Subject: Humanoid robot for our rental fleet

Hello,

We rent robots by the week to factories, warehouses and development labs. Customers now ask for a full-size humanoid that walks up to a workplace built for people and does handling work there. We need 300 a year. They will be knocked, dropped into cases and run by people who have had one day's training.

Customers compare these machines by their driven axes, and ours should have 42, fingers included. Each hand must hold 4 kg with the arm stretched out level, at least 650 mm from shoulder to palm. The robot must crouch to the floor, catch itself when bumped, and pass a doorway 800 mm wide and 2,000 mm high with its arms at rest. Our vans and cases allow 73 kg, ready to work.

It should work for 3 hours on a charge. Our chargers are 48 V. The battery must be changed on site, without tools and without restarting the computers. If somebody presses the stop, the robot must get down under control and not topple onto them.

At the depot it hangs from a hoist with a two-leg sling. A technician with hand tools should exchange a damaged arm or leg within two hours.

We already stock one six-axis force sensor, and the wrist must take it: 56 mm across and 28 mm long, with a 20 mm centring recess 3 mm deep and four M5 threads on a 31.5 mm circle. Our usual five-finger hands fit its other side.

It works indoors, at 5 to 35 °C, in ordinary workshop dust, never in rain.

We can pay about 40,000 euros a robot for parts and assembly. Please tell us early if any of this can't be had together.

Regards,
Fleet purchasing

---

**What the loads ask of the joints**

1. **Where the 42 axes go.** Six in each leg, seven in each arm, three in the neck, one in the waist and six in each hand. The hands are bought, so 30 body joints remain to be designed.

2. **The sizing weight is 83 kg.** Motors, gears and output bearings alone come to 25 kg and the batteries to 9 kg. My estimate for the whole is 83 kg, so I size the joints for 814 N and not for the 73 kg wanted.

3. **What the main axes need and get.** Shares for the arm's own weight are estimates.

| Axis | Need | Rated / peak, N m |
|---|---|---|
| Shoulder pitch, roll | 4 kg at 740 mm: 29, plus arm 22 = 51 | 52 / 100 |
| Arm twist, elbow | 4 kg at 435 mm: 17, plus 6 = 23 | 28 / 52 |
| Forearm twist, wrist pitch and roll | 4 kg at 235 mm: 9, plus 2 = 11 | 11.5 / 28 |
| Hip roll | 814 N at 50 mm: 41 | 58 / 180 |
| Hip pitch, knee | crouch, 407 N a leg at 200 mm: 81 | 100 / 300 |
| Hip yaw | turning the body; carries no weight upright | 58 / 180 |
| Ankle pitch | 814 N, 44 mm ahead of the ankle: 36 | 36 / 102 |
| Waist | turning only | 63 / 137 |
| Neck | 2 kg head at 100 mm: 2 | 5 / 11 |
| Finger | a quarter of 4 kg at 38 mm: 0.4 | 0.6 / 1 |

**One joint module in six sizes**

4. **A hollow module for every body joint.** It holds a frameless motor, a reducer, a crossed roller bearing, a drive board and two encoders. Six sizes from 50 to 142 mm serve all 30 joints. The price decides this: the waist takes the hip's size and the ankles the elbow's, since a seventh size would need its own housings, motor and seals. That makes 9,000 modules a year from shared parts.

5. **Planetary gears in the legs, strain wave in arms, waist and neck.** A leg must step fast to catch a bump, so hips and knees turn at 860 degrees a second, or 143 rpm. At 100:1 the motor would have to run at 14,300 rpm; at 27:1 it runs at 3,900. The knee's motor gives 13 × 27 × 0.87 = 305 N m. Arms move at 210 to 345 degrees a second, where 80:1 or 100:1 strain wave sets are free of play and lighter in the same space: 150 g against 180 g in the elbow's size.

6. **No brakes.** They would add mass and length to 30 joints. The limbs therefore go limp without power, which decides how the stop works (13). Should the main pack fail while the robot stands, the reserve (12) must feed the legs through the same crouch; whether it takes over before they give way, and can give the current, has to be worked out.

**Legs that keep their weight high**

7. **Hip order: roll, pitch, yaw.** With yaw first, an upright module 86 mm long would sit between pelvis and hip. Placed last, it lies inside the thigh. The two 98 mm roll modules stand side by side at 100 mm centres, and each leg hangs 125 mm from the middle. The hips become 425 mm wide, so the arms rest 6 degrees out to clear them.

8. **The knee's motor sits in the thigh.** On the knee axis, the 142 mm module would make a joint that is now 76 mm deep almost twice as deep, with 2.3 kg of motor, gear and bearing hung lower. Instead it lies 129 mm away and drives through a 50 mm crank, a link and a 50 mm lever, which form a parallelogram. At 123 degrees of bend the link carries 300 / (0.05 × 0.577) = 10.4 kN. Drive current is limited to hold 10.5 kN, which leaves 190 N m at the ends of travel. The steel pins are 20 mm thick and see 10.5 kN × 5.25 mm / 760 mm³ = 72 MPa.

9. **Two ankle motors work together.** One motor per axis would need the full torque from each, down at the foot. Two modules in the shin push rods to a shaft across the heel. Together they pitch the foot with 2 × 51 = 102 N m. Against each other they roll it with 1,020 N × 92 mm = 94 N m.

**Arms, wrist and torso**

10. **Forks with a second bearing.** Hip yoke, shoulder fork and elbow fork each run on a ball bearing opposite the module, so the module's own bearing doesn't take the whole bending moment. The elbow axis lies 20 mm ahead of the arm's centre line, which lets the arm fold to 150 degrees. The wrist ends in a face with a 20 mm pilot and four M5 holes on 31.5 mm for the stocked sensor.

11. **A plate frame round the battery.** Two 6 mm side plates carry the shoulder modules and are tied by base, shelf, back plate, chest beam and neck bridge. A welded frame would have to be machined afterwards for the shoulder seats. Two M8 eyes on the bridge take the hoist's straps, 45 kg each. The straps lean outward to clear the head, but the eyes' rings stand fore and aft, so that this pull would bend them sideways.

**Power, stop and wires**

12. **Two packs.** The 48 V, 30 Ah main pack slides out at the front. The chest cover pulls off its ball studs, and two thumb screws hold the pack. A 3 Ah reserve keeps the computers alive meanwhile: 144 Wh / 175 W is 49 minutes at most, with idle motors. A single larger pack would mean a restart at every change.

13. **A delayed stop.** The stop button tells the motion computer at once. It halts arms, hands and waist, which could strike or squeeze someone if they moved on, and only the legs keep moving. The halted arms still come down with the trunk, and can trap someone against a bench. Motor power opens no sooner than 1.3 s later, and the crouch takes one second. Limp legs can't hold a crouch, so it must end kneeling, knees and toes on the floor and trunk low. Whether the robot stays put there without power, whether 1.3 s is enough to get there, even from a workbench with the arms over it, and whether the knees take the landing, has to be tested. The shins' aluminium heads would meet the floor bare. They need rubber pads, whose size and place have to be worked out and which the model that follows doesn't have yet.

14. **One chain of 48 V and CAN per limb, through the hollow joints.** Outside wires would snag. At hip pitch, arm twist and forearm twist the wires are held at both ends of a free length of 140 to 160 mm, so that no plug there is twisted. At many other joints, such as shoulder pitch and elbow, a plug itself is one end of the free length and takes some twist, which is a weak spot. Those joints need a clip or anchor ahead of the plug as well, which the model that follows doesn't have yet. Each arm and leg has a plug pair where it comes off.

**Making 300 a year**

- Module housings, flanges, spindles, hubs and caps: turned aluminium, with holes drilled in jigs or on the mill.
- Limb links: mostly milled 7075; the arm tubes are turned from 6061. Castings would need tools for some 25 shapes and give a weaker alloy.
- Most torso plates: milled 6061. The base, which carries the trunk on the waist, is 7075.
- Knee crank, lever and link, ankle cross, heel shaft: 42CrMo4 steel.
- Large covers: moulded PC-ABS. One hip shell serves as the front on one side and the back on the other, so two moulds make all four halves.
- Small covers, console, grille and head shell: sintered PA12, which needs no tools.
- Soles: moulded rubber.
- Bought: motors, gear sets, bearings, hands, sensors, batteries, computers, cameras, spreader bar.

**Assembly and service**

1. Build and test the modules.
2. Fit roll and waist modules to the pelvis.
3. Build each leg and arm on its own bench.
4. Build the torso with shoulder modules, boards, packs and computers.
5. Join legs, arms, neck and head, and plug them in.
6. Lay the trunk wires, then close chest and back.

A faulty module is exchanged whole.

**Check against the brief**

- 42 axes: met, 12 in the legs + 14 in the arms + 4 in neck and waist + 12 in the hands.
- 300 a year: not shown. Motors and gear sets are made to order, and their makers have to confirm 9,000 of each.
- 4 kg, arm level: to be tested. The shoulder needs about 51 of its rated 52 N m and the wrist's pitch about 11 of 11.5, so there is hardly any margin. The arm's own share, still an estimate, has to be summed from its parts before release.
- Reach of 650 mm: met, 740 mm.
- Doorway: met, about 660 of 800 mm wide and 1,730 of 2,000 mm high.
- 73 kg: **missed**, about 83 kg estimated. Question to the buyer: can vans and cases take 83 kg, or may the 8.2 kg main pack travel apart, with another 1.8 kg still to come out of the links? The release waits for the weight summed part by part, for the answer, and for any lighter links it calls for, which the model that follows doesn't have yet.
- 3 hours: to be tested. 1,440 Wh allows 480 W on average, of which the computers may take 175 W.
- 48 V charging: to be tested with the customer's chargers, whose plug must fit the robot's two-pole socket. It takes about 4.3 hours at 7 A.
- Battery change without tools: met, as the cover pulls off and the captive thumb screws undo by hand (12). Changeover without a restart: to be tested.
- Crouching, catching a bump: to be tested. Whether a catching step gets by on the supply and ankle torque named below has to be worked out first.
- Controlled stop: **missed** so far. Motors stay live for over a second after the button is pressed, and the halted arms come down with the trunk; the risk assessment must cover both. Still to be worked out are the kneeling crouch with its knee pads, the reserve's part in it, and how a raised arm sinks instead of dropping when power opens. The model that follows has none of the three yet, and they hold up its release.
- Hoist: **missed** so far. It takes a spreader bar, which we supply to the depot, and eyes that face the pull. The M8 eyes stand 194 mm apart and the head between them is 174 mm wide, so the legs of a plain two-leg sling would press on it. The bar hangs from that sling, 400 mm above the eyes, and is 500 mm long. Its two straps pass the head 97 + 153 × 200 / 400 = 173 mm from the middle; turned and tipped, the head reaches about 140 mm. They lean 21 degrees and pull 42 / cos 21° = 45 kg at each eye, and an M8 eye may take over 90 kg at that slant, but only in the plane of its ring. Whether the eyes are set a quarter turn round or exchanged for swivelling ones has to be worked out; the model that follows has neither yet, and the robot mustn't hang from the hoist before.
- Limb exchange in two hours: to be tested. The second bearings of hip and shoulder are set in retaining compound and must be drawn off.
- Force sensor: met. The wrist's 20 mm pilot stands 2 mm into the 3 mm recess, and its four M5 holes lie on 31.5 mm.
- Dust and temperature: to be tested. The reducers are sealed, but the module caps have open windows for their plugs, the fan and the AI computer's blower draw unfiltered air, and wires lie open at neck and wrists. The windows have to be closed round their plugs, the open wires sleeved, and filters chosen so that the computers still stay cool at 35 °C; the model that follows has none of these.
- 40,000 euros: not costed. Shared modules, the shared hip shell and untooled small covers serve it, but the parts list has to be priced before release.
- Knocks, drops into the case: not shown. Question to the buyer: from what height, and into what padding? The robot then has to be drop-tested so.
- One day's training: to be tested with such people, stop and battery change included.

Other weak spots: peak torque and top speed don't come together at hip and knee, because a leg's supply is held to 60 A for 0.15 s. The ankles can hold the whole weight at most 125 mm ahead, while the sole reaches 175 mm. Within their joints' ranges the arms can strike hips and chest, so the motion computer has to keep them clear.

design.py (build123d, millimetres) builds the pieces and their assembly, and ends with product, the parts list, where each made piece names the folder of its shop programs. Its other words: bodies: what moves as one, the first standing still; joins: how the copies of a body hold; joints: a tree, each at 0 in the pose drawn; loops: pins that close a linkage; couples: gears, screws, belts and cables; order: each copy with the way it comes from, and how far; show: about six seconds of the product at work; bends: pressed aside as the other moves; yearly: how many are made in a year; spec: the ratings, loads, sizes and flows of such a product; drives: what moves each axis; tools: tool points with their payload; balances: it walks, flies, swims or balances; harnesses: wires and cables with their ends, holds and runs, cut to length. Part 1 of 5:

FILE: design.py
"""Full-size humanoid robot with 42 driven axes. It faces +y; limbs are drawn upright for the right side (+x) and mirrored for the left."""

import math
from bisect import bisect
from collections import defaultdict
from contextlib import contextmanager
from dataclasses import dataclass, replace
from functools import cache, partial
from itertools import accumulate
from typing import NamedTuple

from build123d import *


# Skeleton of the upright robot
ANKLE_Z = 60
SHIN = 395
THIGH = 400
HIP_Z = ANKLE_Z + SHIN + THIGH
HIP_ROLL_X = 50
LEG_X = 125
WAIST_Z = 1003
SHOULDER_Z = 1355
SHOULDER_X = 222  # at rest and for calibration the arms stand 6 degrees out, clear of the hips
UPPER_ARM = 305
ELBOW_AHEAD = 20
FOREARM = 200
WRIST = 65
NECK_Z = 1500
HEAD_Z = 1640

STOOP = 6
LIFT = 43.7
POSE = {
    "hip roll": (-10, -9), "hip pitch": (22, 6), "hip yaw": (37, 51), "knee": (27, 17), "ankle pitch": (20, -6),
    "shoulder pitch": (17, 16), "shoulder roll": (2, 4), "elbow": (8, 8),
    "neck yaw": 42, "neck pitch": -10,
}

# Fits
GAP = 1  # between two links that turn on each other
PILOT = 1.5  # depth of an output flange in its link
PLAY = 0.04  # on the diameter of a spigot
PRESS = 0.02  # an outer ring that has a shoulder
SLIP = 0.02  # a ring or pin that is set in retaining compound
TIGHT = 0.05  # a wrapped bush or drawn cup, which holds by itself
BOND = 0.05
NIP = 0.1  # by which what clamps a bearing's ring stops short of its fellow: more than the ring's width can be under size
FLOAT = 0.4  # from a journal's shoulder to a bearing that takes no thrust
LEAD_IN = 0.4
REAM_STOCK = 0.2
COVER_WALL = 2.5
SEAM = 0.1  # from a moulded half to the middle of its joint
DRAFT = 0.035

# ISO 261 pitch, ISO 273 clearance hole, ISO 4762 head and key, counterbore
METRIC = {2: (0.4, 2.4, 3.8, 1.5, 4.2), 2.5: (0.45, 2.9, 4.5, 2, 4.9), 3: (0.5, 3.4, 5.5, 2.5, 6.2), 4: (0.7, 4.5, 7, 3, 7.6),
          5: (0.8, 5.5, 8.5, 4, 9.2), 6: (1, 6.6, 10, 5, 10.6), 8: (1.25, 9, 13, 6, 14), 10: (1.5, 11, 16, 8, 17)}
SCREW_LENGTHS = (4, 5, 6, 8, 10, 12, 14, 16, 18, 20, 22, 25, 30, 35, 40, 45, 50)

X, Y, Z = Vector(1, 0, 0), Vector(0, 1, 0), Vector(0, 0, 1)
CUT, KEEP = Mode.SUBTRACT, Mode.INTERSECT
AL7075, AL6061, STEEL, PC_ABS = "aluminium 7075-T6", "aluminium 6061-T6", "alloy steel 42CrMo4", "PC-ABS"
WHITE, BLUE, BLACK, CHARCOAL = "#e6e7e6 paint", "#2767c4 paint", "#1d1e21 anodised", "#232427 plastic"


# ---------------------------------------------------------------- Sketches and features


def frame(origin, axis=Z, across=None):
    """A place whose z runs along axis and whose x runs along across."""
    return Location(Plane(origin, across or (Y if abs(axis.X) > 0.9 else X), axis))


def face_of(arcs):
    """The face inside a chain of corners (one point) and arcs (three points), joined by straight lines."""
    edges = []
    for here, after in zip(arcs, arcs[1:] + arcs[:1]):
        if len(here) == 3:
            edges.append(Edge.make_three_point_arc(*here))
        if (after[0] - here[-1]).length > 1e-6:
            edges.append(Edge.make_line(here[-1], after[0]))
    return Face(Wire(edges))


def outline(*corners):
    """A polygon of corners (u, v) or (u, v, radius)."""
    points, arcs = [Vector(c[:2]) for c in corners], []
    for k, (corner, p) in enumerate(zip(corners, points)):
        if len(corner) == 2:
            arcs.append([p])
            continue
        a, b = (points[k - 1] - p).normalized(), (points[(k + 1) % len(points)] - p).normalized()
        half, r = math.acos(a.dot(b)) / 2, corner[2]
        arcs.append([p + a * (r / math.tan(half)), p + (a + b).normalized() * (r / math.sin(half) - r), p + b * (r / math.tan(half))])
    return face_of(arcs)


def belt(*wheels):
    """The outline of a belt laid anticlockwise round circles (u, v, radius); a negative radius makes a hollow, 0 a corner."""
    normals = [math.atan2(b[1] - a[1], b[0] - a[0]) - math.acos((a[2] - b[2]) / math.dist(a[:2], b[:2])) for a, b in zip(wheels, wheels[1:] + wheels[:1])]
    arcs = []
    for k, (u, v, r) in enumerate(wheels):
        sweep = (normals[k] - normals[k - 1]) % math.tau - math.tau * (r < 0)
        turns = [normals[k - 1] + sweep * share for share in ((0, 0.5, 1) if r else (0,))]
        arcs.append([Vector(u + r * math.cos(t), v + r * math.sin(t)) for t in turns])
    return face_of(arcs)


def disc(d, u=0, v=0):
    return Face(Wire.make_circle(d / 2, Plane((u, v, 0))))


def oblong(u0, u1, v0, v1, r=0):
    return outline(*((u, v, r) if r else (u, v) for u, v in ((u0, v0), (u1, v0), (u1, v1), (u0, v1))))


def both_sides(*corners):
    """Corners of the right half, from the bottom up, and their mirror images."""
    return (*corners, *((-c[0], *c[1:]) for c in reversed(corners) if c[0]))


def prism(faces, axis, start, end, mode=Mode.ADD):
    """Extrudes sketches along x (drawn in y, z), y (drawn in x, z) or z (drawn in x, y) between two coordinates."""
    plane, way = {"x": (Plane.YZ, X), "y": (Plane.XZ, Y), "z": (Plane.XY, Z)}[axis]
    faces = faces if isinstance(faces, list) else [faces]
    extrude([Pos(way * min(start, end)) * (plane * f) for f in faces], abs(end - start), dir=way, mode=mode)


def chamfered(profile):
    """Corners (radius, z) of a turned profile given as (diameter, z) or (diameter, z, chamfer)."""
    points, corners = [Vector(p[0] / 2, p[1]) for p in profile], []
    for k, (given, p) in enumerate(zip(profile, points)):
        ends = [p + (q - p).normalized() * given[2] for q in (points[k - 1], points[(k + 1) % len(points)])] if len(given) == 3 else [p]
        corners += [(e.X, e.Y) for e in ends]
    return corners


def turn(profile, mode=Mode.ADD):
    revolve(Plane.XZ * outline(*chamfered(profile)), Axis.Z, mode=mode)


def ring_profile(bore, outside, z0, z1):
    return [(bore, z0), (outside, z0), (outside, z1), (bore, z1)]


def bore(profile, places):
    """Cuts a stepped round hole, given as (diameter, z) from its mouth down, at each place."""
    section = Plane.XZ * outline(*chamfered([(0, profile[0][1]), *profile, (0, profile[-1][1])]))
    tool = Solid.revolve(section, 360, Axis.Z)
    add([place * tool for place in places], mode=CUT)


def circle_of(count, d, z=0, start=0.5):
    return [Rot(0, 0, (k + start) * 360 / count) * Pos(d / 2, 0, z) for k in range(count)]


def radial(count, d, z, start=0.5):
    return [place * Rot(0, 90, 0) for place in circle_of(count, d, z, start)]


@dataclass(frozen=True)
class Bolts:
    """A set of screws: each place lies under a head, with z pointing out. grip is the length that they clamp, sink the depth of their counterbores.
    Cap screws are class 12.9 and go in with thread locker, which also seals the reducers; those on plastics have a dry locking patch."""
    d: float
    length: float
    grip: float
    places: list
    sink: float = 0
    head: str = "ISO4762"

    def moved(self, place):
        return replace(self, places=[place * p for p in self.places])

    def threads(self, depth):
        ends = [[tuple((p * Pos(0, 0, -z)).position) for z in (self.grip, self.grip + depth)] for p in self.places]
        return [{"male": False, "d": self.d, "pitch": METRIC[self.d][0], "from": a, "to": b} for a, b in ends]


def drill(*sets, draft=0):
    """Clearance holes and counterbores."""
    for b in sets:
        _, hole, _, _, seat = METRIC[b.d]
        bore(([(seat + draft * b.sink, b.sink), (seat, 0), (hole, 0)] if b.sink else [(hole, 0.5)]) + [(hole, -b.grip - 0.5)], b.places)


def tap(*sets, through=0):
    """Tapped holes: blind, with the tap drill two pitches deeper, or through a wall of that thickness."""
    for b in sets:
        pitch, end = METRIC[b.d][0], b.length + 1.6 * METRIC[b.d][0]
        floor = [(b.d, -b.grip - through)] if through else [(b.d, -end), (b.d - pitch, -end), (b.d - pitch, -end - 2 * pitch)]
        bore([(b.d, 0.3 - b.grip), *floor], b.places)


@dataclass(frozen=True)
class Dowels:
    """Pins that carry a joint's torque. Each place lies in the joint's face; the pins are set below it, and stand proud into the piece that comes off.
    Solid ones are bonded in, or pressed. Coiled ones spring to their holes, and so pass through several pieces whose holes are a few hundredths out of line."""
    d: float
    length: float
    proud: float
    places: list
    coiled: bool = False
    pressed: bool = False

    def moved(self, place):
        return replace(self, places=[place * p for p in self.places])


def ream(pins, way=-1):
    """The pins' holes below (-1) or above (1) the joint's face, with the drill a little deeper than the reamer."""
    depth = way * ((pins.proud if way > 0 else pins.length - pins.proud) + 0.5)
    bore([(pins.d + SLIP, -0.3 * way), (pins.d + SLIP, depth), (pins.d - REAM_STOCK, depth), (pins.d - REAM_STOCK, depth + way)], pins.places)


def ream_through(pins, thick):
    """The pins' holes through the piece that lies above the joint's face."""
    bore([(pins.d + SLIP, thick + 0.5), (pins.d + SLIP, -0.3)], pins.places)


def bosses(bolts, inside, length=60):
    """A cover's screw bosses, from the frame out to the surface of the solid inside."""
    for place in bolts.places:
        add(inside & place * Pos(0, 0, -bolts.grip) * Solid.make_cone(bolts.d + 2, bolts.d + 2 + DRAFT * length / 2, length))


def rim_edges(part, axis, at):
    """The outer edges of the largest flat face that lies across axis at that coordinate."""
    faces = [f for f in part.faces().filter_by(axis) if abs(f.center().dot(axis.direction) - at) < 1e-3]
    return max(faces, key=lambda f: f.area).outer_wire().edges()


def left_hand(maker):
    with BuildPart() as left:
        mirror(maker(), Plane.YZ)
    return left.part


# ---------------------------------------------------------------- Sculpted bodies

UPRIGHT = Plane((0, 0, 0), Z, Y)  # rows are (z, x0, x1, y0, y1, fullness)
UPRIGHT_Y = Plane((0, 0, 0), Z, -X)  # rows are (z, y0, y1, -x1, -x0, fullness)
LENGTHWISE = Plane((0, 0, 0), Y, Z)  # rows are (y, -x1, -x0, z0, z1, fullness)


def section(x, y0, y1, z0, z1, n, draft=0):
    """The outline across x. n: 2 is an ellipse, 3 full, 6 nearly square. With draft, two moulded halves meet on z = 0 at that slope."""
    y, half, mid, edges = (y0 + y1) / 2, (y1 - y0) / 2, 0 if draft else (z0 + z1) / 2, []
    for high in (z1 - mid, z0 - mid):
        turns = [k * math.pi / 400 for k in range(401)]
        rise = [abs(math.sin(t)) ** (2 / n) if 0 < k < 400 else 0 for k, t in enumerate(turns)]
        fine = [Vector(x, y + (half - draft * abs(high) * r) * math.copysign(abs(round(math.cos(t), 12)) ** (2 / n), math.cos(t)), mid + high * r) for t, r in zip(turns, rise)]
        run = [0, *accumulate((b - a).length for a, b in zip(fine, fine[1:]))]
        spots = [(bisect(run, s := run[-1] * k / 12) - 1, s) for k in range(1, 12)]
        points = [fine[0], *(fine[i] + (fine[i + 1] - fine[i]) * ((s - run[i]) / (run[i + 1] - run[i])) for i, s in spots), fine[-1]]
        ways = [(Z * math.copysign(1, way * high) - Y * draft) * (run[-1] / 12) for way in (1, -1)]
        edges.append(Edge.make_spline(points, ways, parameters=list(range(13)), scale=False))
    return Wire(edges)


def even(rows, count=14):
    """Rows at even steps, on curves that pass through the given ones and never overshoot them."""
    steps = [math.hypot(b[0] - a[0], max(abs(v - u) for u, v in zip(a[1:5], b[1:5]))) for a, b in zip(rows, rows[1:])]
    rates = [[(v - u) / h for u, v in zip(a, b)] for a, b, h in zip(rows, rows[1:], steps)]
    slopes = [rates[0], *([2 * p * q / (p + q) if p * q > 0 else 0 for p, q in zip(a, b)] for a, b in zip(rates, rates[1:])), rates[-1]]
    out = []
    for i in range(count):
        s, k = i * sum(steps) / (count - 1), 0
        while k < len(steps) - 1 and s > steps[k]:
            s, k = s - steps[k], k + 1
        t, h = s / steps[k], steps[k]
        out.append([(1 + 2 * t) * (1 - t) ** 2 * a + t * (1 - t) ** 2 * h * p + t * t * (3 - 2 * t) * b + t * t * (t - 1) * h * q
                    for a, b, p, q in zip(rows[k], rows[k + 1], slopes[k], slopes[k + 1])])
    return out


def inset(rows, wall):
    """The rows of the surface that lies wall inside (outside, if negative)."""
    out = []
    for k, row in enumerate(rows):
        a, b = rows[max(k - 1, 0)], rows[min(k + 1, len(rows) - 1)]
        out.append((row[0], *(row[i] + wall * math.hypot(1, (b[i] - a[i]) / (b[0] - a[0])) * (1 if i % 2 else -1) for i in range(1, 5)), row[5]))
    return out


def body(rows, at, wall=0, draft=0):
    """A smooth solid through rows (x, y0, y1, z0, z1, n); with wall, the room inside it."""
    return Solid.make_loft([at * section(*row, draft) for row in inset(even(rows), wall)])


def knuckle(rows, at):
    """A sculpted body whose last row lies on a joint's axis, closed by half a turn of that row about the axis."""
    last = rows[-1]
    half = Face(Wire([section(*last).edges()[0], Edge.make_line((last[0], last[1], 0), (last[0], last[2], 0))]))
    return body(rows, at).fuse(at * Solid.revolve(half, 180, Axis((last[0], 0, 0), Y)), tol=1e-4)


# ---------------------------------------------------------------- Standard parts


SCREW_NAMES = {"ISO4762": "Screw", "ISO7380": "Button screw", "DIN7984": "Low-head screw"}


def make_screw(head, d, length):
    _, _, across, key, _ = METRIC[d]
    with BuildPart() as screw:
        if head == "ISO7380":
            high, key = 0.55 * d, 0.8 * key
            crown = [(1.9 * d, 0), (1.9 * d, 0.08 * d), (1.6 * d, 0.33 * d), (0.95 * d, high)]
        else:
            high, key = (2 * d / 3, 0.8 * key) if head == "DIN7984" else (d, key)
            crown = [(across, 0), (across, high, 0.1 * d)]
        turn([(0, -length), (d, -length), (d, 0), *crown, (0, high)])
        with BuildSketch(Plane.XY.offset(high)):
            RegularPolygon(key / 2, 6, major_radius=False)
        extrude(amount=-0.55 * high, mode=CUT)
    return screw.part


def make_dowel(d, length):
    with BuildPart() as pin:
        turn([(0, 0), (d, 0, d / 10), (d, length, d / 10), (0, length)])
    return pin.part


def make_ring(bore_d, outside, z0, z1):
    with BuildPart() as ring:
        turn(ring_profile(bore_d, outside, z0, z1))
    return ring.part


def male_thread(d, length):
    return [{"male": True, "d": d, "pitch": METRIC[d][0], "from": [0, 0, 0], "to": [0, 0, -length]}]


CLIP_WALL, CLIP_LENGTH = 0.8, 8
LEG_BUNDLE, TRUNK_BUNDLE, ARM_BUNDLE, LIGHT_BUNDLE = 5.9, 9, 3.4, 2.1  # across the wires of a chain
ANCHOR_HIGH, ANCHOR_FEET, ANCHOR_T = 30, (15, 22), 3


def make_cable_clip(d):
    r = d / 2 + CLIP_WALL
    with BuildPart() as clip:
        prism(belt((0, r, r), (-r, 0, 0), (r, 0, 0)) - disc(d, 0, r), "x", -CLIP_LENGTH / 2, CLIP_LENGTH / 2)
    return clip.part


def make_cable_anchor():
    """A trestle over a twisting joint's bore. The wires are tied to its post, on the axis, so that they twist over a long way and their plug not at all."""
    (inside, outside), side, neck = ANCHOR_FEET, ARM_BUNDLE / 2, ANCHOR_HIGH - CLIP_LENGTH / 2
    with BuildPart() as anchor:
        prism(outline(*both_sides((0, neck - 9), (outside - 5, 0), (outside, 0), (outside, 2), (ANCHOR_T / 2, neck), (ANCHOR_T / 2, neck + CLIP_LENGTH))), "x", side, side + ANCHOR_T)
        prism([oblong(-3, 9, inside * way, outside * way, 1) for way in (1, -1)], "z", 0, 2)
    return anchor.part


class Bearing(NamedTuple):
    name: str
    d: float
    outside: float
    width: float
    grams: float
    shoulder: float = 1  # the height of its abutments, which clear the rings' corners

    @property
    def seat(self):
        """N7."""
        return self.outside - (PRESS if self.outside > 12 else PRESS / 2)


def make_bearing_ring(b, outer):
    """One ring of a bearing; the inner one carries the rolling elements, drawn as a band."""
    mid, band, half = (b.d + b.outside) / 2, min((b.outside - b.d) / 5, b.width / 2), b.width / 2
    race, seat = (mid + 0.1, b.outside) if outer else (mid - 0.1, b.d)
    with BuildPart() as ring:
        turn([(seat, 0), (race, 0), (race, half - band / 2), (race + band, half), (race, half + band / 2), (race, b.width), (seat, b.width)])
    return ring.part


# The ball bearings have a rubber seal on each side (2RS)
BALL_8 = Bearing("Ball bearing MR128", 8, 12, 3.5, 1)
BALL_12 = Bearing("Ball bearing 6701", 12, 18, 4, 3)
BALL_17 = Bearing("Ball bearing 6803", 17, 26, 5, 8)
BALL_30 = Bearing("Ball bearing 6806", 30, 42, 7, 26)
KNEE_BALL = Bearing("Ball bearing 16006", 30, 55, 9, 85, 2)  # 7.3 kN static
KNEE_ROLLER = Bearing("Roller bearing NJ1007", 35, 62, 14, 160, 3)  # 23 kN static


class Sleeve(NamedTuple):
    """A wrapped bush or drawn cup. It is sold oversize, and takes its size in its seat."""
    name: str
    sold_as: str
    d: float
    seat: float
    width: float
    floor: float = 0  # of a cup with a closed end


def make_sleeve(s):
    end = [(0, s.width), (0, s.width - s.floor), (s.d, s.width - s.floor)] if s.floor else [(s.d, s.width, 0.3)]
    with BuildPart() as sleeve:
        turn([(s.d, 0, 0.3), (s.seat + TIGHT, 0, 0.3), (s.seat + TIGHT, s.width, 0.3), *end])
    return sleeve.part


def make_keeper_screw(b):
    with BuildPart() as screw:
        turn([(0, -b.length), (b.d, -b.length, 0.8), (b.d, 0), (24, 0), (24, 2, 0.6), (0, 2)])
        with BuildSketch(Plane.XY.offset(2)):
            RegularPolygon(2.5, 6, major_radius=False)
        extrude(amount=-4, mode=CUT)
    return screw.part


# ---------------------------------------------------------------- Joint modules
# z is the axis, z = 0 the housing's mounting face


class Motor(NamedTuple):
    d: float
    stack: float
    length: float  # over the end windings
    gap_d: float
    bore: float
    torque: float
    peak: float
    stator_grams: float
    rotor_grams: float


class Gear(NamedTuple):
    d: float
    pitch_d: float
    length: float
    width: float  # of the ring gear or circular spline
    boss: float  # thickness of the output boss


class Pattern(NamedTuple):
    count: int
    d: float
    circle: float


BEARING_PROUD = 2  # the output bearing stands out of the housing and centres the module in its link
BOARD_T = 1.6
BOARD_GAP = 3  # from the windings to the board
BOARD_LEDGE = 1
AIR_GAP = 0.5
CAP_SPIGOT, CAP_RIM = 1.2, 1.8
CAP_GAP = 0.25  # from the cap's rim to the housing: the spigot presses the thinnest board
SWITCH_SIZE, SWITCH_HIGH, PAD_SQUEEZE = 12, 2.3, 0.4  # the leg sizes' transistors, which a pad cools into the cap
REAR_INSET = 2  # of the rotor's rear bearing
# Both encoder rings are of sintered NdFeB. The output's has two poles and lies behind the board, where its sensor sees 90 mT of it across and 25 to 36 mT along, and
# under 4 mT of the rotor's. The rotor's has twenty, whose field dies out within the board; its sensor faces its rim and sees 34 to 63 mT
OUTPUT_RING, ROTOR_RING = (2, 2.5), (4.5, 3)  # width and thickness
LINER_T = 0.25
LEDGE_RELIEF = 1  # from the housing's ledge to the bearing's turning ring
HOUSING_PINS = {2: 8, 2.5: 8, 3: 12, 4: 20, 5: 20}  # length by diameter; at peak torque they bear under half of what shears them, and 125 MPa on their holes
SEAL_LAND, SEAL_CASE = 2, 0.3
INPUT_HUB = 3
DOG_WIDTH, DOG_DEPTH = 4, 1.5
OUTPUT_PINS = {"Wrist": (22, 3), "Forearm": (22, 3), "Elbow": (26, 3), "Shoulder": (28, 4), "Hip": (35, 4.5), "Knee": (35, 5)}  # length, and how far in the link
PHASE_ANGLES = (72, 90, 108)
# A thermistor lies in each winding; the drive cuts the current back between 100 and 115 C. Its two pins pass the board at this angle
THERMISTOR_ANGLE = {"Wrist": 150, "Forearm": 0, "Elbow": 180, "Shoulder": 180, "Hip": 210, "Knee": 210}
THERMISTOR_PIN, THERMISTOR_PITCH = 0.6, 2


@dataclass(frozen=True)
class Module:
    name: str
    d: float
    wall: float  # of the link that carries it
    motor: Motor
    gear: Gear
    bearing: Bearing
    rotor_bearing: Bearing
    hollow: float
    flare: float  # bore of the output flange
    mount: Pattern
    output: Pattern
    gear_screws: Pattern
    cap_screws: Pattern
    cap: float
    socket: tuple  # width of the cap's window, and how far it reaches to each side
    finish: str
    wire_gap: bool = False  # one output screw is left out for the wires

    clamp = property(lambda m: 3 if m.d > 90 else 2)
    flange_d = property(lambda m: m.bearing.d + 6)
    nose_d = property(lambda m: min(m.d, m.mount.circle + 10))
    eye = property(lambda m: m.bearing.outside - (6 if m.d > 65 else 4))  # inside the faces that clamp the outer ring
    throat = property(lambda m: m.gear.pitch_d + 1.2)
    winding_d = property(lambda m: m.motor.d - 2)
    link_z = property(lambda m: m.wall + GAP)
    output_z = property(lambda m: m.link_z + PILOT)
    bearing_z = property(lambda m: BEARING_PROUD - m.bearing.width)
    boss_z = property(lambda m: m.bearing_z - m.clamp)
    gear_z = property(lambda m: m.boss_z - m.gear.length)
    plate_z = property(lambda m: m.boss_z - m.gear.boss)
    step_z = property(lambda m: (m.gear_z + m.plate_z) / 2)  # between the planets' two rows of teeth
    motor_z = property(lambda m: m.gear_z - 1)
    hub_z = property(lambda m: m.gear_z - SEAL_LAND)
    stack_z = property(lambda m: m.motor_z - (m.motor.length - m.motor.stack) / 2)
    encoder_z = property(lambda m: m.motor_z - m.motor.length)
    board_z = property(lambda m: m.encoder_z - BOARD_GAP)
    end_z = property(lambda m: m.board_z - BOARD_T)
    rim_z = property(lambda m: m.end_z - CAP_SPIGOT - CAP_RIM)
    back_z = property(lambda m: m.end_z - m.cap)
    ceiling_z = property(lambda m: m.back_z + (2.5 if m.d > 120 else 1.5))
    dome_d = property(lambda m: m.cap_screws.circle - 4.4)
    board_d = property(lambda m: m.motor.d + 2 * BOARD_LEDGE)
    neck_d = property(lambda m: min(m.rotor_bearing.outside + 6, m.motor.bore - 1.2))
    collar_d = property(lambda m: round(m.neck_d + 1))
    pin_d = property(lambda m: 2 if m.d > 90 else 1)
    pin_r = property(lambda m: (m.motor.d + m.motor.gap_d) / 4 - 0.5)
    flat_sockets = property(lambda m: (22, 9 - m.socket[1]) if m.d > 90 else ())  # the middles of J1 and J2 along x, where they lie flat
    switch_pitch = property(lambda m: max(m.phase_pins()[0].position.X, SWITCH_SIZE))
    switch_y = property(lambda m: m.phase_pins()[0].position.Y - 2 * m.pin_d - SWITCH_SIZE / 2)
    front_bearing_z = property(lambda m: m.hub_z - INPUT_HUB - 0.5 - m.rotor_bearing.width)
    rear_bearing_z = property(lambda m: m.encoder_z + REAR_INSET)
    pilot_z = property(lambda m: m.bearing_z + 3)
    tail_z = property(lambda m: m.end_z - 0.3 - OUTPUT_RING[1])  # the spindle's end, behind the board
    rotor_ring_z = property(lambda m: m.encoder_z - (0.7 if m.d < 55 else 0))
    output_ring_d = property(lambda m: m.rotor_bearing.d + 2 * OUTPUT_RING[0])
    rotor_ring_d = property(lambda m: m.neck_d + 2 * ROTOR_RING[0])

    def phase_pins(self):
        return [Rot(0, 0, a) * Pos(self.pin_r, 0, 0) for a in PHASE_ANGLES]

    def thermistor_pins(self):
        return [Rot(0, 0, THERMISTOR_ANGLE[self.name]) * Pos(self.pin_r, way * THERMISTOR_PITCH / 2, 0) for way in (1, -1)]

    def stator_pins(self):
        """The diameter and the place of each."""
        return [(self.pin_d, p.position) for p in self.phase_pins()] + [(THERMISTOR_PIN, p.position) for p in self.thermistor_pins()]

    def mount_bolts(self, place=Location()):
        p = self.mount
        grip = self.wall - p.d
        return Bolts(p.d, next(n for n in SCREW_LENGTHS if n >= grip + 1.5 * p.d), grip, circle_of(p.count, p.circle, grip), p.d + 0.5).moved(place)

    def mount_pins(self):
        """Two between the screws, from the housing into the link that carries it."""
        p = self.mount
        return Dowels(p.d, HOUSING_PINS[p.d], self.wall - 1, circle_of(2, p.circle, 0, 0), coiled=True)

    def output_bolts(self, place=Location(), web=3, sink=12):
        """They pass through web mm of the driven link, the flange and the spindle, into the reducer's output."""
        p = self.output
        grip = web + self.output_z - self.boss_z
        places = circle_of(p.count, p.circle, self.output_z + web, 0)[1:] if self.wire_gap else circle_of(p.count, p.circle, self.output_z + web)
        return Bolts(p.d, next(n for n in SCREW_LENGTHS if n >= grip + p.d), grip, places, sink).moved(place)

    def output_pins(self):
        """Two between the screws, from the driven link through flange and spindle into the reducer's output."""
        p = self.output
        return Dowels(p.d, *OUTPUT_PINS[self.name], circle_of(2, p.circle, self.output_z, 0.5 * self.wire_gap), coiled=True)

    def gear_bolts(self):
        p = self.gear_screws
        grip = self.gear.width - p.d
        places = [c * Rot(180, 0, 0) for c in circle_of(p.count, p.circle, self.gear_z + p.d, 0)]
        return Bolts(p.d, next(n for n in SCREW_LENGTHS if n >= grip + 1.4 * p.d), grip, places, p.d + 0.5)

    def gear_pins(self):
        """Two between the screws, through the fixed gear into the housing."""
        p = self.gear_screws
        places = [c * Rot(180, 0, 0) for c in circle_of(2, p.circle, self.gear_z + self.gear.width, 1 / p.count)]
        return Dowels(p.d, HOUSING_PINS[p.d], self.gear.width - 0.5, places, coiled=True)

    def cap_bolts(self):
        p = self.cap_screws
        places = [c * Rot(180, 0, 0) for c in circle_of(p.count, p.circle, self.rim_z)]
        return Bolts(p.d, 3 * p.d, CAP_RIM + CAP_GAP, places)


def roller(d, outside, width, grams):
    """Both rings are of one piece, so that the rollers' preload doesn't depend on how they are clamped."""
    return Bearing(f"Crossed roller bearing {d}", d, outside, width, grams)


WRIST_M = Module("Wrist", 50, 5, Motor(40, 8, 15, 25.5, 17, 0.1, 0.28, 60, 22), Gear(38, 28, 11, 5, 4), roller(20, 36, 8, 40), BALL_8, 6, 9.5,
                 Pattern(4, 2.5, 43), Pattern(4, 2.5, 15), Pattern(4, 2, 33), Pattern(2, 2, 46), 5, (12.5, 18), WHITE)
FOREARM_M = Module("Forearm", 60, 5, Motor(50, 8, 16, 35, 26, 0.25, 0.7, 83, 33), Gear(48, 37.5, 12, 5, 4), roller(25, 41, 8, 50), BALL_12, 9, 13.5,
                   Pattern(4, 2.5, 50), Pattern(6, 2.5, 19.5), Pattern(6, 2, 43.2), Pattern(2, 2, 56), 5, (24.5, 20), WHITE)
ELBOW_M = Module("Elbow", 70, 6, Motor(60, 10, 19, 43, 33, 0.5, 1.4, 138, 54), Gear(58, 43, 16, 8, 6), roller(30, 55, 10, 120), BALL_12, 9, 16,
                 Pattern(4, 3, 62.5), Pattern(6, 3, 23), Pattern(6, 3, 51), Pattern(2, 2, 66), 5, (24.5, 22), WHITE)
SHOULDER_M = Module("Shoulder", 80, 6, Motor(70, 10, 20, 51, 40, 0.75, 2.1, 192, 72), Gear(68, 51, 22, 8, 6), roller(40, 65, 10, 150), BALL_12, 9, 20,
                    Pattern(6, 3, 72.5), Pattern(10, 3, 33), Pattern(8, 3, 60), Pattern(2, 2, 76), 5, (24.5, 20), BLACK, wire_gap=True)
HIP_M = Module("Hip", 98, 7, Motor(85, 26, 37, 63, 51, 2.6, 8.3, 500, 215), Gear(83, 64, 22, 13, 8), roller(50, 80, 13, 270), BALL_17, 14, 26,
               Pattern(6, 4, 89), Pattern(6, 6, 40), Pattern(6, 4, 73.8), Pattern(2, 2, 92.5), 7, (27, 42), BLACK)
KNEE_M = Module("Knee", 142, 9, Motor(130, 15, 27, 100, 84, 4.5, 13, 760, 270), Gear(108, 82, 22, 13, 8), roller(70, 100, 13, 350), BALL_17, 14, 42,
                Pattern(8, 5, 109), Pattern(8, 6, 56), Pattern(6, 5, 94), Pattern(4, 2, 137), 7, (27, 57), BLACK)


class Planets(NamedTuple):
    """A compound planetary set with two rings (3K). The sun turns the planets' large rows, which roll in the fixed ring; their small rows turn the output ring.
    The cage only spaces the planets, and runs free."""
    module: float
    count: int
    sun: int
    large: int
    small: int

    fixed = property(lambda p: p.sun + 2 * p.large)
    output = property(lambda p: p.sun + p.large + p.small)
    sun_to_cage = property(lambda p: 1 + p.fixed / p.sun)
    cage_to_output = property(lambda p: 1 / (1 - p.fixed * p.small / (p.output * p.large)))


class Reducer(NamedTuple):
    """A module with its gearing: torques in N m and speed in degrees a second at the output, grams of the gear set. The sets are made to order, hardened and ground.
    The planetary ones pass 87 % of the motor's torque, at under 620 MPa in their teeth's roots at peak. The strain wave ones pass 70 %; they have the teeth of sizes
    11 to 25 (in the arms the high-torque form, in the forearm on a 5 % larger circle), but a hollow input and a shorter cup than the stock sets."""
    name: str
    module: Module
    gearing: Planets | int  # or a strain wave set's ratio
    rated: float
    peak: float
    speed: float
    grams: float

    planetary = property(lambda r: isinstance(r.gearing, Planets))
    ratio = property(lambda r: r.gearing.sun_to_cage * r.gearing.cage_to_output if r.planetary else r.gearing)

    def amps(self, torque):
        """The phase current (rms) for a torque at the output, with the winding that just reaches the speed."""
        return torque * math.radians(self.speed) / (0.87 if self.planetary else 0.7) / (math.sqrt(1.5) * VOLTS)


VOLTS = 48
WRIST_DRIVE = Reducer("Wrist", WRIST_M, 100, 5, 11, 300, 50)
FOREARM_DRIVE = Reducer("Forearm", FOREARM_M, 100, 11.5, 28, 345, 82)
ELBOW_DRIVE = Reducer("Elbow", ELBOW_M, 80, 28, 52, 300, 150)
SHOULDER_DRIVE = Reducer("Shoulder", SHOULDER_M, 100, 52, 100, 210, 260)
WAIST_DRIVE = Reducer("Waist", HIP_M, 80, 63, 137, 230, 450)
ANKLE_DRIVE = Reducer("Ankle", ELBOW_M, Planets(0.6, 6, 29, 19, 17), 18, 51, 745, 180)  # 42.6 to 1
HIP_DRIVE = Reducer("Hip", HIP_M, Planets(0.8, 7, 36, 20, 17), 58, 180, 860, 520)  # 27 to 1
KNEE_DRIVE = Reducer("Knee", KNEE_M, Planets(1, 7, 36, 20, 17), 100, 300, 860, 880)  # 27 to 1
HIGH_TORQUE = (FOREARM_DRIVE, ELBOW_DRIVE, SHOULDER_DRIVE)


def housing_profile(m):
    seat_z, mouth_z, seat = m.gear_z + m.gear.width, m.end_z - CAP_SPIGOT + CAP_GAP, m.bearing.outside + SLIP
    nose = [(m.nose_d, m.gear_z + 5), (m.d, m.gear_z + 5, 2)] if m.nose_d < m.d else []
    step = [(m.winding_d, m.gear_z), (m.gear.d, m.gear_z, LEAD_IN)] if m.gear.d < m.winding_d else []
    relief, floor = (m.bearing.d + m.bearing.outside) / 2 + 4, m.boss_z if m.throat > m.eye else m.bearing_z - LEDGE_RELIEF
    ledge = [(m.throat, floor), (relief, floor), (relief, m.bearing_z)]  # it bears on the outer ring only
    return [(m.nose_d, -NIP, 0.5), *nose, (m.d, mouth_z, 0.3), (m.board_d, mouth_z, 0.2), (m.board_d, m.board_z),
            (m.motor.d + BOND, m.board_z, 0.3), (m.motor.d + BOND, m.stack_z), (m.winding_d, m.stack_z, 0.3), *step,
            (m.gear.d, seat_z), (m.throat, seat_z), *ledge, (seat, m.bearing_z), (seat, -NIP, LEAD_IN)]


def make_module_housing(m):
    with BuildPart() as housing:
        turn(housing_profile(m))
        tap(m.mount_bolts(), m.gear_bolts(), m.cap_bolts())
        ream(m.mount_pins())
        ream(m.gear_pins())
    return housing.part


def flange_profile(m):
    return [(m.flare, m.output_z, 0.5), (m.flange_d - PLAY, m.output_z, LEAD_IN), (m.flange_d - PLAY, BEARING_PROUD),
            (m.bearing.d - SLIP, BEARING_PROUD), (m.bearing.d - SLIP, m.bearing_z + NIP, 0.3), (m.flare, m.bearing_z + NIP, 0.3)]


def make_module_flange(m):
    with BuildPart() as flange:
        turn(flange_profile(m))
        drill(m.output_bolts())
        ream(m.output_pins())
    return flange.part


def spindle_profile(m):
    journal, shoulder_z = m.rotor_bearing.d - SLIP, m.front_bearing_z + m.rotor_bearing.width
    return [(m.hollow, m.pilot_z, 0.8), (m.flare - SLIP, m.pilot_z, 0.3), (m.flare - SLIP, m.bearing_z), (m.flange_d, m.bearing_z), (m.flange_d, m.boss_z),
            (journal + 1, m.boss_z), (journal + 1, shoulder_z), (journal, shoulder_z), (journal, m.tail_z, 0.3), (m.hollow, m.tail_z, LEAD_IN)]


def make_module_spindle(m):
    """Clamps the bearing's inner ring, carries the rotor, guards the wires and takes the output's angle back through the board."""
    with BuildPart() as spindle:
        turn(spindle_profile(m))
        drill(m.output_bolts())
        ream(m.output_pins())
    return spindle.part


def rotor_hub_profile(m):
    seat, land = m.rotor_bearing.seat, m.motor.bore - BOND
    neck, rotor_end, shoulder_z = m.neck_d, m.stack_z - m.motor.stack, m.rear_bearing_z + m.rotor_bearing.width
    return [(seat, m.hub_z, 0.3), (neck, m.hub_z), (neck, m.stack_z + 1.5), (land + 3, m.stack_z + 1.5), (land + 3, m.stack_z), (land, m.stack_z),
            (land, rotor_end + m.motor.stack / 3, 0.3), (neck, rotor_end + m.motor.stack / 3), (neck, m.encoder_z, 0.3), (seat, m.encoder_z, 0.3),
            (seat, shoulder_z), (seat - 1.5, shoulder_z), (seat - 1.5, m.front_bearing_z), (seat, m.front_bearing_z)]


def make_rotor_hub(m):
    with BuildPart() as hub:
        turn(rotor_hub_profile(m))
        prism(oblong(-m.neck_d, m.neck_d, -DOG_WIDTH / 2, DOG_WIDTH / 2), "z", m.hub_z - DOG_DEPTH, m.hub_z, CUT)
    return hub.part


def cap_profile(m):
    dome, room, eye = m.dome_d, m.motor.d - 1, min(m.socket[0] - 2, 24)
    spigot, under = m.board_d - PLAY, m.end_z - CAP_SPIGOT
    return [(eye, m.back_z), (dome, m.back_z, 0.5), (dome, m.rim_z), (m.d, m.rim_z, 0.3), (m.d, under), (spigot, under), (spigot, m.end_z, 0.2),
            (room, m.end_z), (room, m.ceiling_z), (eye, m.ceiling_z)]


def make_module_cap(m):
    """Its spigot centres it and clamps the board. The plugs stand in its window; on the leg sizes they lie flat, and the window runs out through the dome's side."""
    wide, reach = m.socket
    with BuildPart() as cap:
        turn(cap_profile(m))
        prism(oblong(-reach, m.d if m.d > 90 else reach, -wide / 2, wide / 2, 2.2), "z", m.back_z - 1, m.rim_z, CUT)
        drill(m.cap_bolts())
        if m is KNEE_M:
            tap(HIP_LID_BOLTS, through=m.ceiling_z - m.back_z)
    return cap.part


def make_thermal_pad(m):
    half = m.switch_pitch + SWITCH_SIZE / 2 - 1
    with BuildPart() as pad:
        prism(oblong(-half, half, m.switch_y - SWITCH_SIZE / 2, m.switch_y + SWITCH_SIZE / 2), "z", m.ceiling_z, m.end_z - SWITCH_HIGH + PAD_SQUEEZE)
    return pad.part


def make_drive_board(m, chains):
    """Its top side looks to the rear of the module. chains: what J1 and J2 take; a Nano-Fit socket that lies flat has a peg under each end."""
    peg_d, peg_x, pitch = 1.7, 3.67, 2.5
    with BuildPart() as board:
        turn(ring_profile(m.rotor_bearing.d + 1, m.board_d - 0.2, 0, BOARD_T))
        pegs = [disc(peg_d, x + peg_x, way * chain[0] * pitch / 2) for x, chain in zip(m.flat_sockets, chains) for way in (1, -1)]
        prism([disc(d + 0.2, p.X, -p.Y) for d, p in m.stator_pins()] + pegs, "z", 0, BOARD_T, CUT)
    return board.part


def make_stator(m):
    motor, low = m.motor, m.stack_z - m.motor.stack
    with BuildPart() as stator:
        turn([(motor.gap_d + 1, m.motor_z), (motor.d - 4, m.motor_z, 1), (motor.d - 4, m.stack_z), (motor.d, m.stack_z), (motor.d, low), (motor.d - 4, low),
              (motor.d - 4, m.encoder_z, 1), (motor.gap_d + 1, m.encoder_z), (motor.gap_d, low), (motor.gap_d, m.stack_z)])
        prism([disc(d, p.X, p.Y) for d, p in m.stator_pins()], "z", m.encoder_z, m.end_z - 0.5)
    return stator.part


def make_ring_gear(drive):
    """The fixed ring, bored out in front for the output ring, or the circular spline. All teeth are drawn smooth, at their pitch circles."""
    m, top = drive.module, drive.module.gear_z + drive.module.gear.width
    pitch_d = drive.gearing.fixed * drive.gearing.module if drive.planetary else m.gear.pitch_d
    with BuildPart() as ring:
        turn(ring_profile(pitch_d + 0.2, m.gear.d - PLAY, m.gear_z, top))
        if drive.planetary:
            prism(disc(m.throat), "z", m.step_z - 0.2, top, CUT)
        drill(m.gear_bolts())
        ream_through(m.gear_pins(), m.gear.width)
    return ring.part


def make_planet_set(drive):
    """The stepped planets on their pins, between the two cheeks of their cage."""
    m, p = drive.module, drive.gearing
    low, high, cheek = m.gear_z + 0.1, m.plate_z - 0.2, p.module
    centres = [place.position for place in circle_of(p.count, (p.sun + p.large) * p.module)]
    with BuildPart() as planets:
        prism([disc(8 * p.module, c.X, c.Y) for c in centres], "z", low, high)
        for teeth, z0, z1 in ((p.large, low + cheek + 0.1, m.step_z), (p.small, m.step_z, high - cheek - 0.1)):
            prism([disc(teeth * p.module - 0.2, c.X, c.Y) for c in centres], "z", z0, z1)
        for z in (low, high - cheek):
            turn(ring_profile((p.sun + 4) * p.module, (p.output - 4) * p.module, z, z + cheek))
    return planets.part


def make_gear_output(drive):
    """The output ring with its plate, or the flexspline."""
    m = drive.module
    d, floor, seat = m.gear.pitch_d - 0.2, m.plate_z, m.rotor_bearing.d + 1
    with BuildPart() as output:
        if drive.planetary:
            outside, teeth = m.throat - 0.8, drive.gearing.output * drive.gearing.module + 0.2
            turn([(seat, m.boss_z), (outside, m.boss_z), (outside, m.step_z + 0.2), (teeth, m.step_z + 0.2), (teeth, floor), (seat, floor)])
        else:
            boss = m.output.circle + 2.2 * m.output.d
            turn([(seat, m.boss_z), (boss, m.boss_z), (boss, m.boss_z - 0.5), (d, m.boss_z - 0.5), (d, m.gear_z), (d - 1.2, m.gear_z),
                  (d - 1.2, m.boss_z - 1.1), (boss, m.boss_z - 1.1), (boss, floor), (seat, floor)])
        tap(m.output_bolts(), through=m.gear.boss)
        prism([disc(m.output.d + SLIP, p.position.X, p.position.Y) for p in m.output_pins().places], "z", floor, m.boss_z, CUT)
    return output.part


def make_gear_input(drive):
    """The sun gear or the wave generator, with the collar on which the seal runs, the hub that is bonded into the rotor and the two dogs that drive it."""
    m = drive.module
    d, top = (drive.gearing.sun * drive.gearing.module - 0.2, m.step_z) if drive.planetary else (m.gear.pitch_d - 1.8, m.gear_z + min(m.gear.width, 8))
    hollow, hub, dog = m.rotor_bearing.d + 2, m.rotor_bearing.seat - SLIP, (DOG_WIDTH - PLAY) / 2
    with BuildPart() as gear:
        turn([(hollow, top), (d, top, 0.3), (d, m.gear_z), (hollow + 2, m.gear_z), (hollow + 2, m.gear_z - 0.3), (m.collar_d, m.gear_z - 0.3), (m.collar_d, m.hub_z, LEAD_IN),
              (hub, m.hub_z), (hub, m.hub_z - INPUT_HUB), (hollow, m.hub_z - INPUT_HUB)])
        prism([oblong(way * (hub - 1) / 2, way * m.neck_d / 2, -dog, dog) for way in (1, -1)], "z", m.hub_z - DOG_DEPTH + 0.2, m.hub_z + LEAD_IN)
    return gear.part


def make_input_seal(m):
    """Keeps the reducer's grease from the motor. Its steel case is pressed into the housing up to the ring gear; the lip, drawn as sold, runs on the input's collar."""
    z, rim, body_d, land = m.gear_z, m.winding_d - 2 * SEAL_CASE, m.collar_d + 6, m.gear.d - 3
    with BuildPart() as seal:
        turn([(m.winding_d + TIGHT, z), (m.winding_d + TIGHT, z - 3), (rim, z - 3), (rim, z - 0.2 - SEAL_CASE), (body_d, z - 0.2 - SEAL_CASE), (body_d, z - 1.8),
              (m.collar_d + 2, z - 1.8), (m.collar_d - 0.3, z - 0.9), (m.collar_d + 3, z - 0.2), (land, z - 0.2), (land, z)])
    return seal.part


def make_seal(m):
    """A V-ring as sold: it is stretched onto the flange, and its lip is bent a seventh of its height against the bearing's outer ring."""
    bent = m.wall / 12
    inside, back, lip, z = round(0.978 * m.flange_d, 1), round(1.09 * m.flange_d) + 0.5, (m.bearing.d + m.bearing.outside) / 2 + 2, BEARING_PROUD
    with BuildPart() as seal:
        turn([(inside, z + 0.8), (lip - 2, z + 0.1), (lip, z - bent), (lip + 1, z - bent), (lip + 1, z + bent), (back, z + 1.4), (back, z + m.wall / 2), (inside, z + m.wall / 2)])
    return seal.part


def mount_holes(m, place=Location()):
    drill(m.mount_bolts(place))
    ream_through(m.mount_pins().moved(place), m.wall)


def module_seat(m, place):
    """In the link that carries a module: the recess that centres and clamps the bearing's outer ring, and the holes for screws and pins."""
    seat, eye = m.bearing.outside + PLAY, m.eye
    bore([(eye, m.wall + 0.5), (eye, BEARING_PROUD), (seat, BEARING_PROUD), (seat, LEAD_IN), (seat + 2 * LEAD_IN, 0)], [place])
    mount_holes(m, place)


def flange_seat(m, place, bolts, way=0):
    """In the link that a module drives: the recess for the output flange, the holes for screws and pins, and a way for the wires, so long."""
    wires = [(m.flare, m.output_z), (m.flare, m.output_z + way)] if way else []
    bore([(m.flange_d + 2 * LEAD_IN, m.link_z), (m.flange_d, m.link_z + LEAD_IN), (m.flange_d, m.output_z), *wires], [place])
    drill(bolts)
    ream(m.output_pins().moved(place), 1)


def bearing_seat(b, place, through=0):
    """A seat that opens toward the place's +z, with a shoulder for the outer ring."""
    eye = b.outside - 2 * b.shoulder
    bore([(b.seat + 2 * LEAD_IN, 0), (b.seat, -LEAD_IN), (b.seat, -b.width), (eye, -b.width), (eye, -max(through, b.width + 0.5))], [place])


def stub(b, place, free=FLOAT):
    """A journal for a bearing that lies GAP above the place, so far clear of the shoulder."""
    shoulder = b.d + 2 * b.shoulder
    profile = [(0, -1), (shoulder, -1), (shoulder, GAP - free), (b.d - SLIP, GAP - free), (b.d - SLIP, GAP + b.width, LEAD_IN), (0, GAP + b.width)]
    add(place * Solid.revolve(Plane.XZ * outline(*chamfered(profile)), 360, Axis.Z))


# ---------------------------------------------------------------- Pelvis (origin: midway between the hip axes)

PELVIS_BACK, PELVIS_FRONT, PELVIS_T = -40, 54, HIP_M.wall  # inner faces of its two plates
PELVIS_LOBE = 51.5
PELVIS_TOP, PELVIS_HALF = WAIST_Z - HIP_Z, 51
WAIST_PLATE_D = 136
WAIST = frame((0, 0, PELVIS_TOP))
ROLL_CLOCK = 120  # turns the roll module's plug toward the waist
ROLL_SEATS = [frame((HIP_ROLL_X * way, PELVIS_BACK, 0), -Y) * Rot(0, 0, ROLL_CLOCK * way) for way in (1, -1)]
PELVIS_BACK_BOLTS = Bolts(4, 12, 3, [Pos(x, PELVIS_BACK - PELVIS_T / 2, PELVIS_TOP + 3) for x in (-47, -34, 34, 47)], 5)
PELVIS_FRONT_BOLTS = Bolts(4, 12, 3, [Pos(x, PELVIS_FRONT + PELVIS_T / 2, PELVIS_TOP + 3) for x in (-47, -34, 0, 34, 47)], 5)
PELVIS_BACK_PINS, PELVIS_FRONT_PINS = (Dowels(3, 10, 3, [Pos(x, y, PELVIS_TOP) for x in (-40.5, 40.5)]) for y in (PELVIS_BACK - PELVIS_T / 2, PELVIS_FRONT + PELVIS_T / 2))
IMU = frame((0, PELVIS_FRONT + PELVIS_T, 92), Y)
IMU_BOLTS = Bolts(3, 8, 3, [Pos(x, 0, 3) for x in (-24, 24)])


def pelvis_outline():
    return belt((-HIP_ROLL_X, 0, PELVIS_LOBE), (0, -82, -42), (HIP_ROLL_X, 0, PELVIS_LOBE), (70, 66, -14), (36, 108, 20), (PELVIS_HALF, PELVIS_TOP, 0),
                (-PELVIS_HALF, PELVIS_TOP, 0), (-36, 108, 20), (-70, 66, -14))


def make_pelvis_back():
    with BuildPart() as plate:
        prism(pelvis_outline(), "y", PELVIS_BACK - PELVIS_T, PELVIS_BACK)
        prism(oblong(-30, 30, 58, 170, 9), "y", -60, 0, CUT)
        for place in ROLL_SEATS:
            module_seat(HIP_M, place)
        tap(PELVIS_BACK_BOLTS)
        ream(PELVIS_BACK_PINS)
    return plate.part


def make_pelvis_front():
    with BuildPart() as plate:
        prism(pelvis_outline(), "y", PELVIS_FRONT, PELVIS_FRONT + PELVIS_T)
        lightening = [disc(15, x + p.position.X, p.position.Y) for x in (-HIP_ROLL_X, HIP_ROLL_X) for p in circle_of(8, 74)]
        prism([oblong(-32, 32, 50, 70, 9), oblong(-24, 24, 114, 130, 7), *lightening], "y", 0, 80, CUT)
        for x in (-HIP_ROLL_X, HIP_ROLL_X):
            stub(BALL_30, frame((x, PELVIS_FRONT + PELVIS_T, 0), Y))
            prism(disc(20, x), "y", 0, 80, CUT)
        tap(PELVIS_FRONT_BOLTS)
        ream(PELVIS_FRONT_PINS)
        tap(IMU_BOLTS.moved(IMU), through=PELVIS_T)
    return plate.part


def make_waist_plate():
    with BuildPart() as plate:
        ears = oblong(-PELVIS_HALF - 2, PELVIS_HALF + 2, PELVIS_BACK - PELVIS_T - 2, PELVIS_FRONT + PELVIS_T + 2, 5)
        prism(disc(WAIST_PLATE_D) + ears, "z", PELVIS_TOP, PELVIS_TOP + HIP_M.wall)
        module_seat(HIP_M, WAIST)
        drill(PELVIS_BACK_BOLTS, PELVIS_FRONT_BOLTS)
        ream(PELVIS_BACK_PINS, 1)
        ream(PELVIS_FRONT_PINS, 1)
    return plate.part


def make_inertial_unit():
    with BuildPart() as unit:
        prism(oblong(-29, 29, -13, 13, 4), "z", 0, 3)
        prism(oblong(-18, 18, -13, 13, 2), "z", 3, 16)
        drill(IMU_BOLTS)
    return unit.part


# ---------------------------------------------------------------- Hip (origin: where the pitch and yaw axes meet)

ROLL_U = HIP_ROLL_X - LEG_X
HIP_ROLL = frame((ROLL_U, PELVIS_BACK, 0), -Y)
HIP_PITCH = frame((KNEE_M.wall / 2, 0, 0), -X, -Z)
HIP_DROP = 100
HIP_YAW = frame((0, 0, -HIP_DROP - HIP_M.link_z), Z, -X)
YOKE_IN, YOKE_OUT = -19, -KNEE_M.wall / 2 - GAP
YOKE_HALF, YOKE_HIGH = PELVIS_FRONT + PELVIS_T + GAP, 26
YOKE_WIRE_U, YOKE_WIRE_D, YOKE_GROOVE = -13, 9, 8
LEG_PLUG_U, LEG_PLUG_POCKET = -37, (28, 20.5)  # the plug pair at which the leg comes off
STAY_T = 9
CARRIER_FOOT = 12
ROLL_BOLTS = HIP_M.output_bolts(HIP_ROLL, 5)
PITCH_BOLTS = KNEE_M.output_bolts(HIP_PITCH, YOKE_OUT - YOKE_IN - PILOT, 0)
YAW_CLOCK = 90
YAW_FLANGE = HIP_YAW * Rot(0, 0, YAW_CLOCK)
YAW_BOLTS = HIP_M.output_bolts(YAW_FLANGE, CARRIER_FOOT - PILOT, 0)
HIP_STAY_BOLTS = Bolts(6, 16, 3, [frame(((YOKE_IN + YOKE_OUT) / 2, YOKE_HALF + 3, z), Y) for z in (-7, 7)], 7)
HIP_STAY_PINS = Dowels(8, 24, STAY_T, [frame(((YOKE_IN + YOKE_OUT) / 2, YOKE_HALF, z), Y) for z in (-19, 19)])  # 5.1 kN each at the pitch drive's peak
YOKE_COVER_T = 7
YOKE_COVER_BOLTS = Bolts(3, 8, 3, [frame((-38, -YOKE_HALF - 3, z), -Y) for z in (-14, 14)], 5)
CARRIER_R, CARRIER_HALF = 61, 45
CARRIER_FLANK, CARRIER_RIB = ((CARRIER_HALF + 15, -74, -15), (CARRIER_R - 20, -36, 20)), ((32, -70), (6.5, -18))  # a rib follows the module up each flank
HIP_LID_BOLTS = Bolts(2, 6, 3.5, [frame((x, y, KNEE_M.back_z - 3.5), -Z) for x in (-30, 30) for y in (-21, 21)])
HIP_COVER_BOLTS = Bolts(3, 8, 3, [frame((0, CARRIER_R + 3, 0), Y), frame((14, 48, -80), Y)], 40)
HIP_BARREL_D, HIP_BARREL_U, HIP_WINDOW_D = 156, (-4.5, 70), KNEE_M.d + 3
HIP_VENT_D, HIP_VENT_COLUMNS, HIP_VENT_ROWS = 4.4, range(9, 40, 10), range(-26, 46, 8)

HIP_SKIRT = [(-99.5, -74, 76, -74, 74, 2), (-85, -62, 83, -74, 74, 2.3), (-65, -38, 85, -75, 75, 3), (-40, -18, 78, -76, 76, 4), (-8, -8, 64, -76, 76, 4)]
HIP_EDGE = ((SEAM, GAP - HIP_DROP), (100, GAP + 1.5 - HIP_DROP), (100, 100), (SEAM, 100))
HIP_SWEEP_D = 164  # the room in which pelvis and yoke turn
HIP_RELIEF = ((-6, 14), (4, 80), (-6, 80))  # clears the waist module when the leg is lifted sideways


def yoke_outline():
    return belt((ROLL_U, 0, 34), (YOKE_IN - 12, -YOKE_HIGH, 0), (YOKE_OUT, -YOKE_HIGH, 0), (YOKE_OUT, YOKE_HIGH, 0), (YOKE_IN - 12, YOKE_HIGH, 0))


def make_hip_yoke():
    """From the roll module's output round to the pitch module's. The wires lie in a groove and a drilling, their plug pair in a pocket between the two."""
    with BuildPart() as yoke:
        prism(yoke_outline(), "y", -YOKE_HALF, PELVIS_BACK - HIP_M.link_z)
        prism(outline(*both_sides((24, -52, 30), (45, -YOKE_HIGH, 5.5), (YOKE_HALF, -YOKE_HIGH), (YOKE_HALF, YOKE_HIGH), (45, YOKE_HIGH, 5.5), (24, 52, 30))), "x", YOKE_IN, YOKE_OUT)
        flange_seat(HIP_M, HIP_ROLL, ROLL_BOLTS, 20)
        flange_seat(KNEE_M, HIP_PITCH, PITCH_BOLTS, 13)
        prism(belt((ROLL_U, 0, YOKE_GROOVE / 2), (YOKE_WIRE_U, 0, YOKE_GROOVE / 2)), "y", -YOKE_HALF, YOKE_GROOVE - YOKE_HALF, CUT)
        with BuildSketch(Plane.XZ.offset(YOKE_HALF)), Locations((LEG_PLUG_U, 0)):
            RectangleRounded(*LEG_PLUG_POCKET, 5.2)
        extrude(amount=-YOKE_GROOVE, mode=CUT)
        prism(disc(YOKE_WIRE_D, YOKE_WIRE_U), "y", -YOKE_HALF, -5, CUT)
        tap(HIP_STAY_BOLTS, YOKE_COVER_BOLTS)
        ream(HIP_STAY_PINS)
    return yoke.part


def make_yoke_cover():
    """The faceted lid over the yoke's screws and wires."""
    with BuildPart() as cover:
        extrude(Plane.XZ.offset(YOKE_HALF) * yoke_outline(), YOKE_COVER_T, taper=40)
        prism(belt((ROLL_U, 0, 24), (YOKE_WIRE_U - 1, 0, 4)), "y", -YOKE_HALF - 3, -YOKE_HALF, CUT)
        prism([disc(9, p.position.X, p.position.Z) for p in YOKE_COVER_BOLTS.places], "y", -YOKE_HALF - 3, -YOKE_HALF)
        drill(YOKE_COVER_BOLTS)
    return cover.part


def make_hip_stay():
    with BuildPart() as stay:
        prism(belt((ROLL_U, 0, 28), (YOKE_OUT - 4, 4 - YOKE_HIGH, 4), (YOKE_OUT - 4, YOKE_HIGH - 4, 4)), "y", YOKE_HALF, YOKE_HALF + STAY_T)
        prism(oblong(-46, -24, -17, 17, 7), "y", YOKE_HALF + 4, YOKE_HALF + STAY_T, CUT)
        bearing_seat(BALL_30, frame((ROLL_U, YOKE_HALF, 0), -Y), STAY_T)
        drill(HIP_STAY_BOLTS)
        ream(HIP_STAY_PINS, 1)
    return stay.part
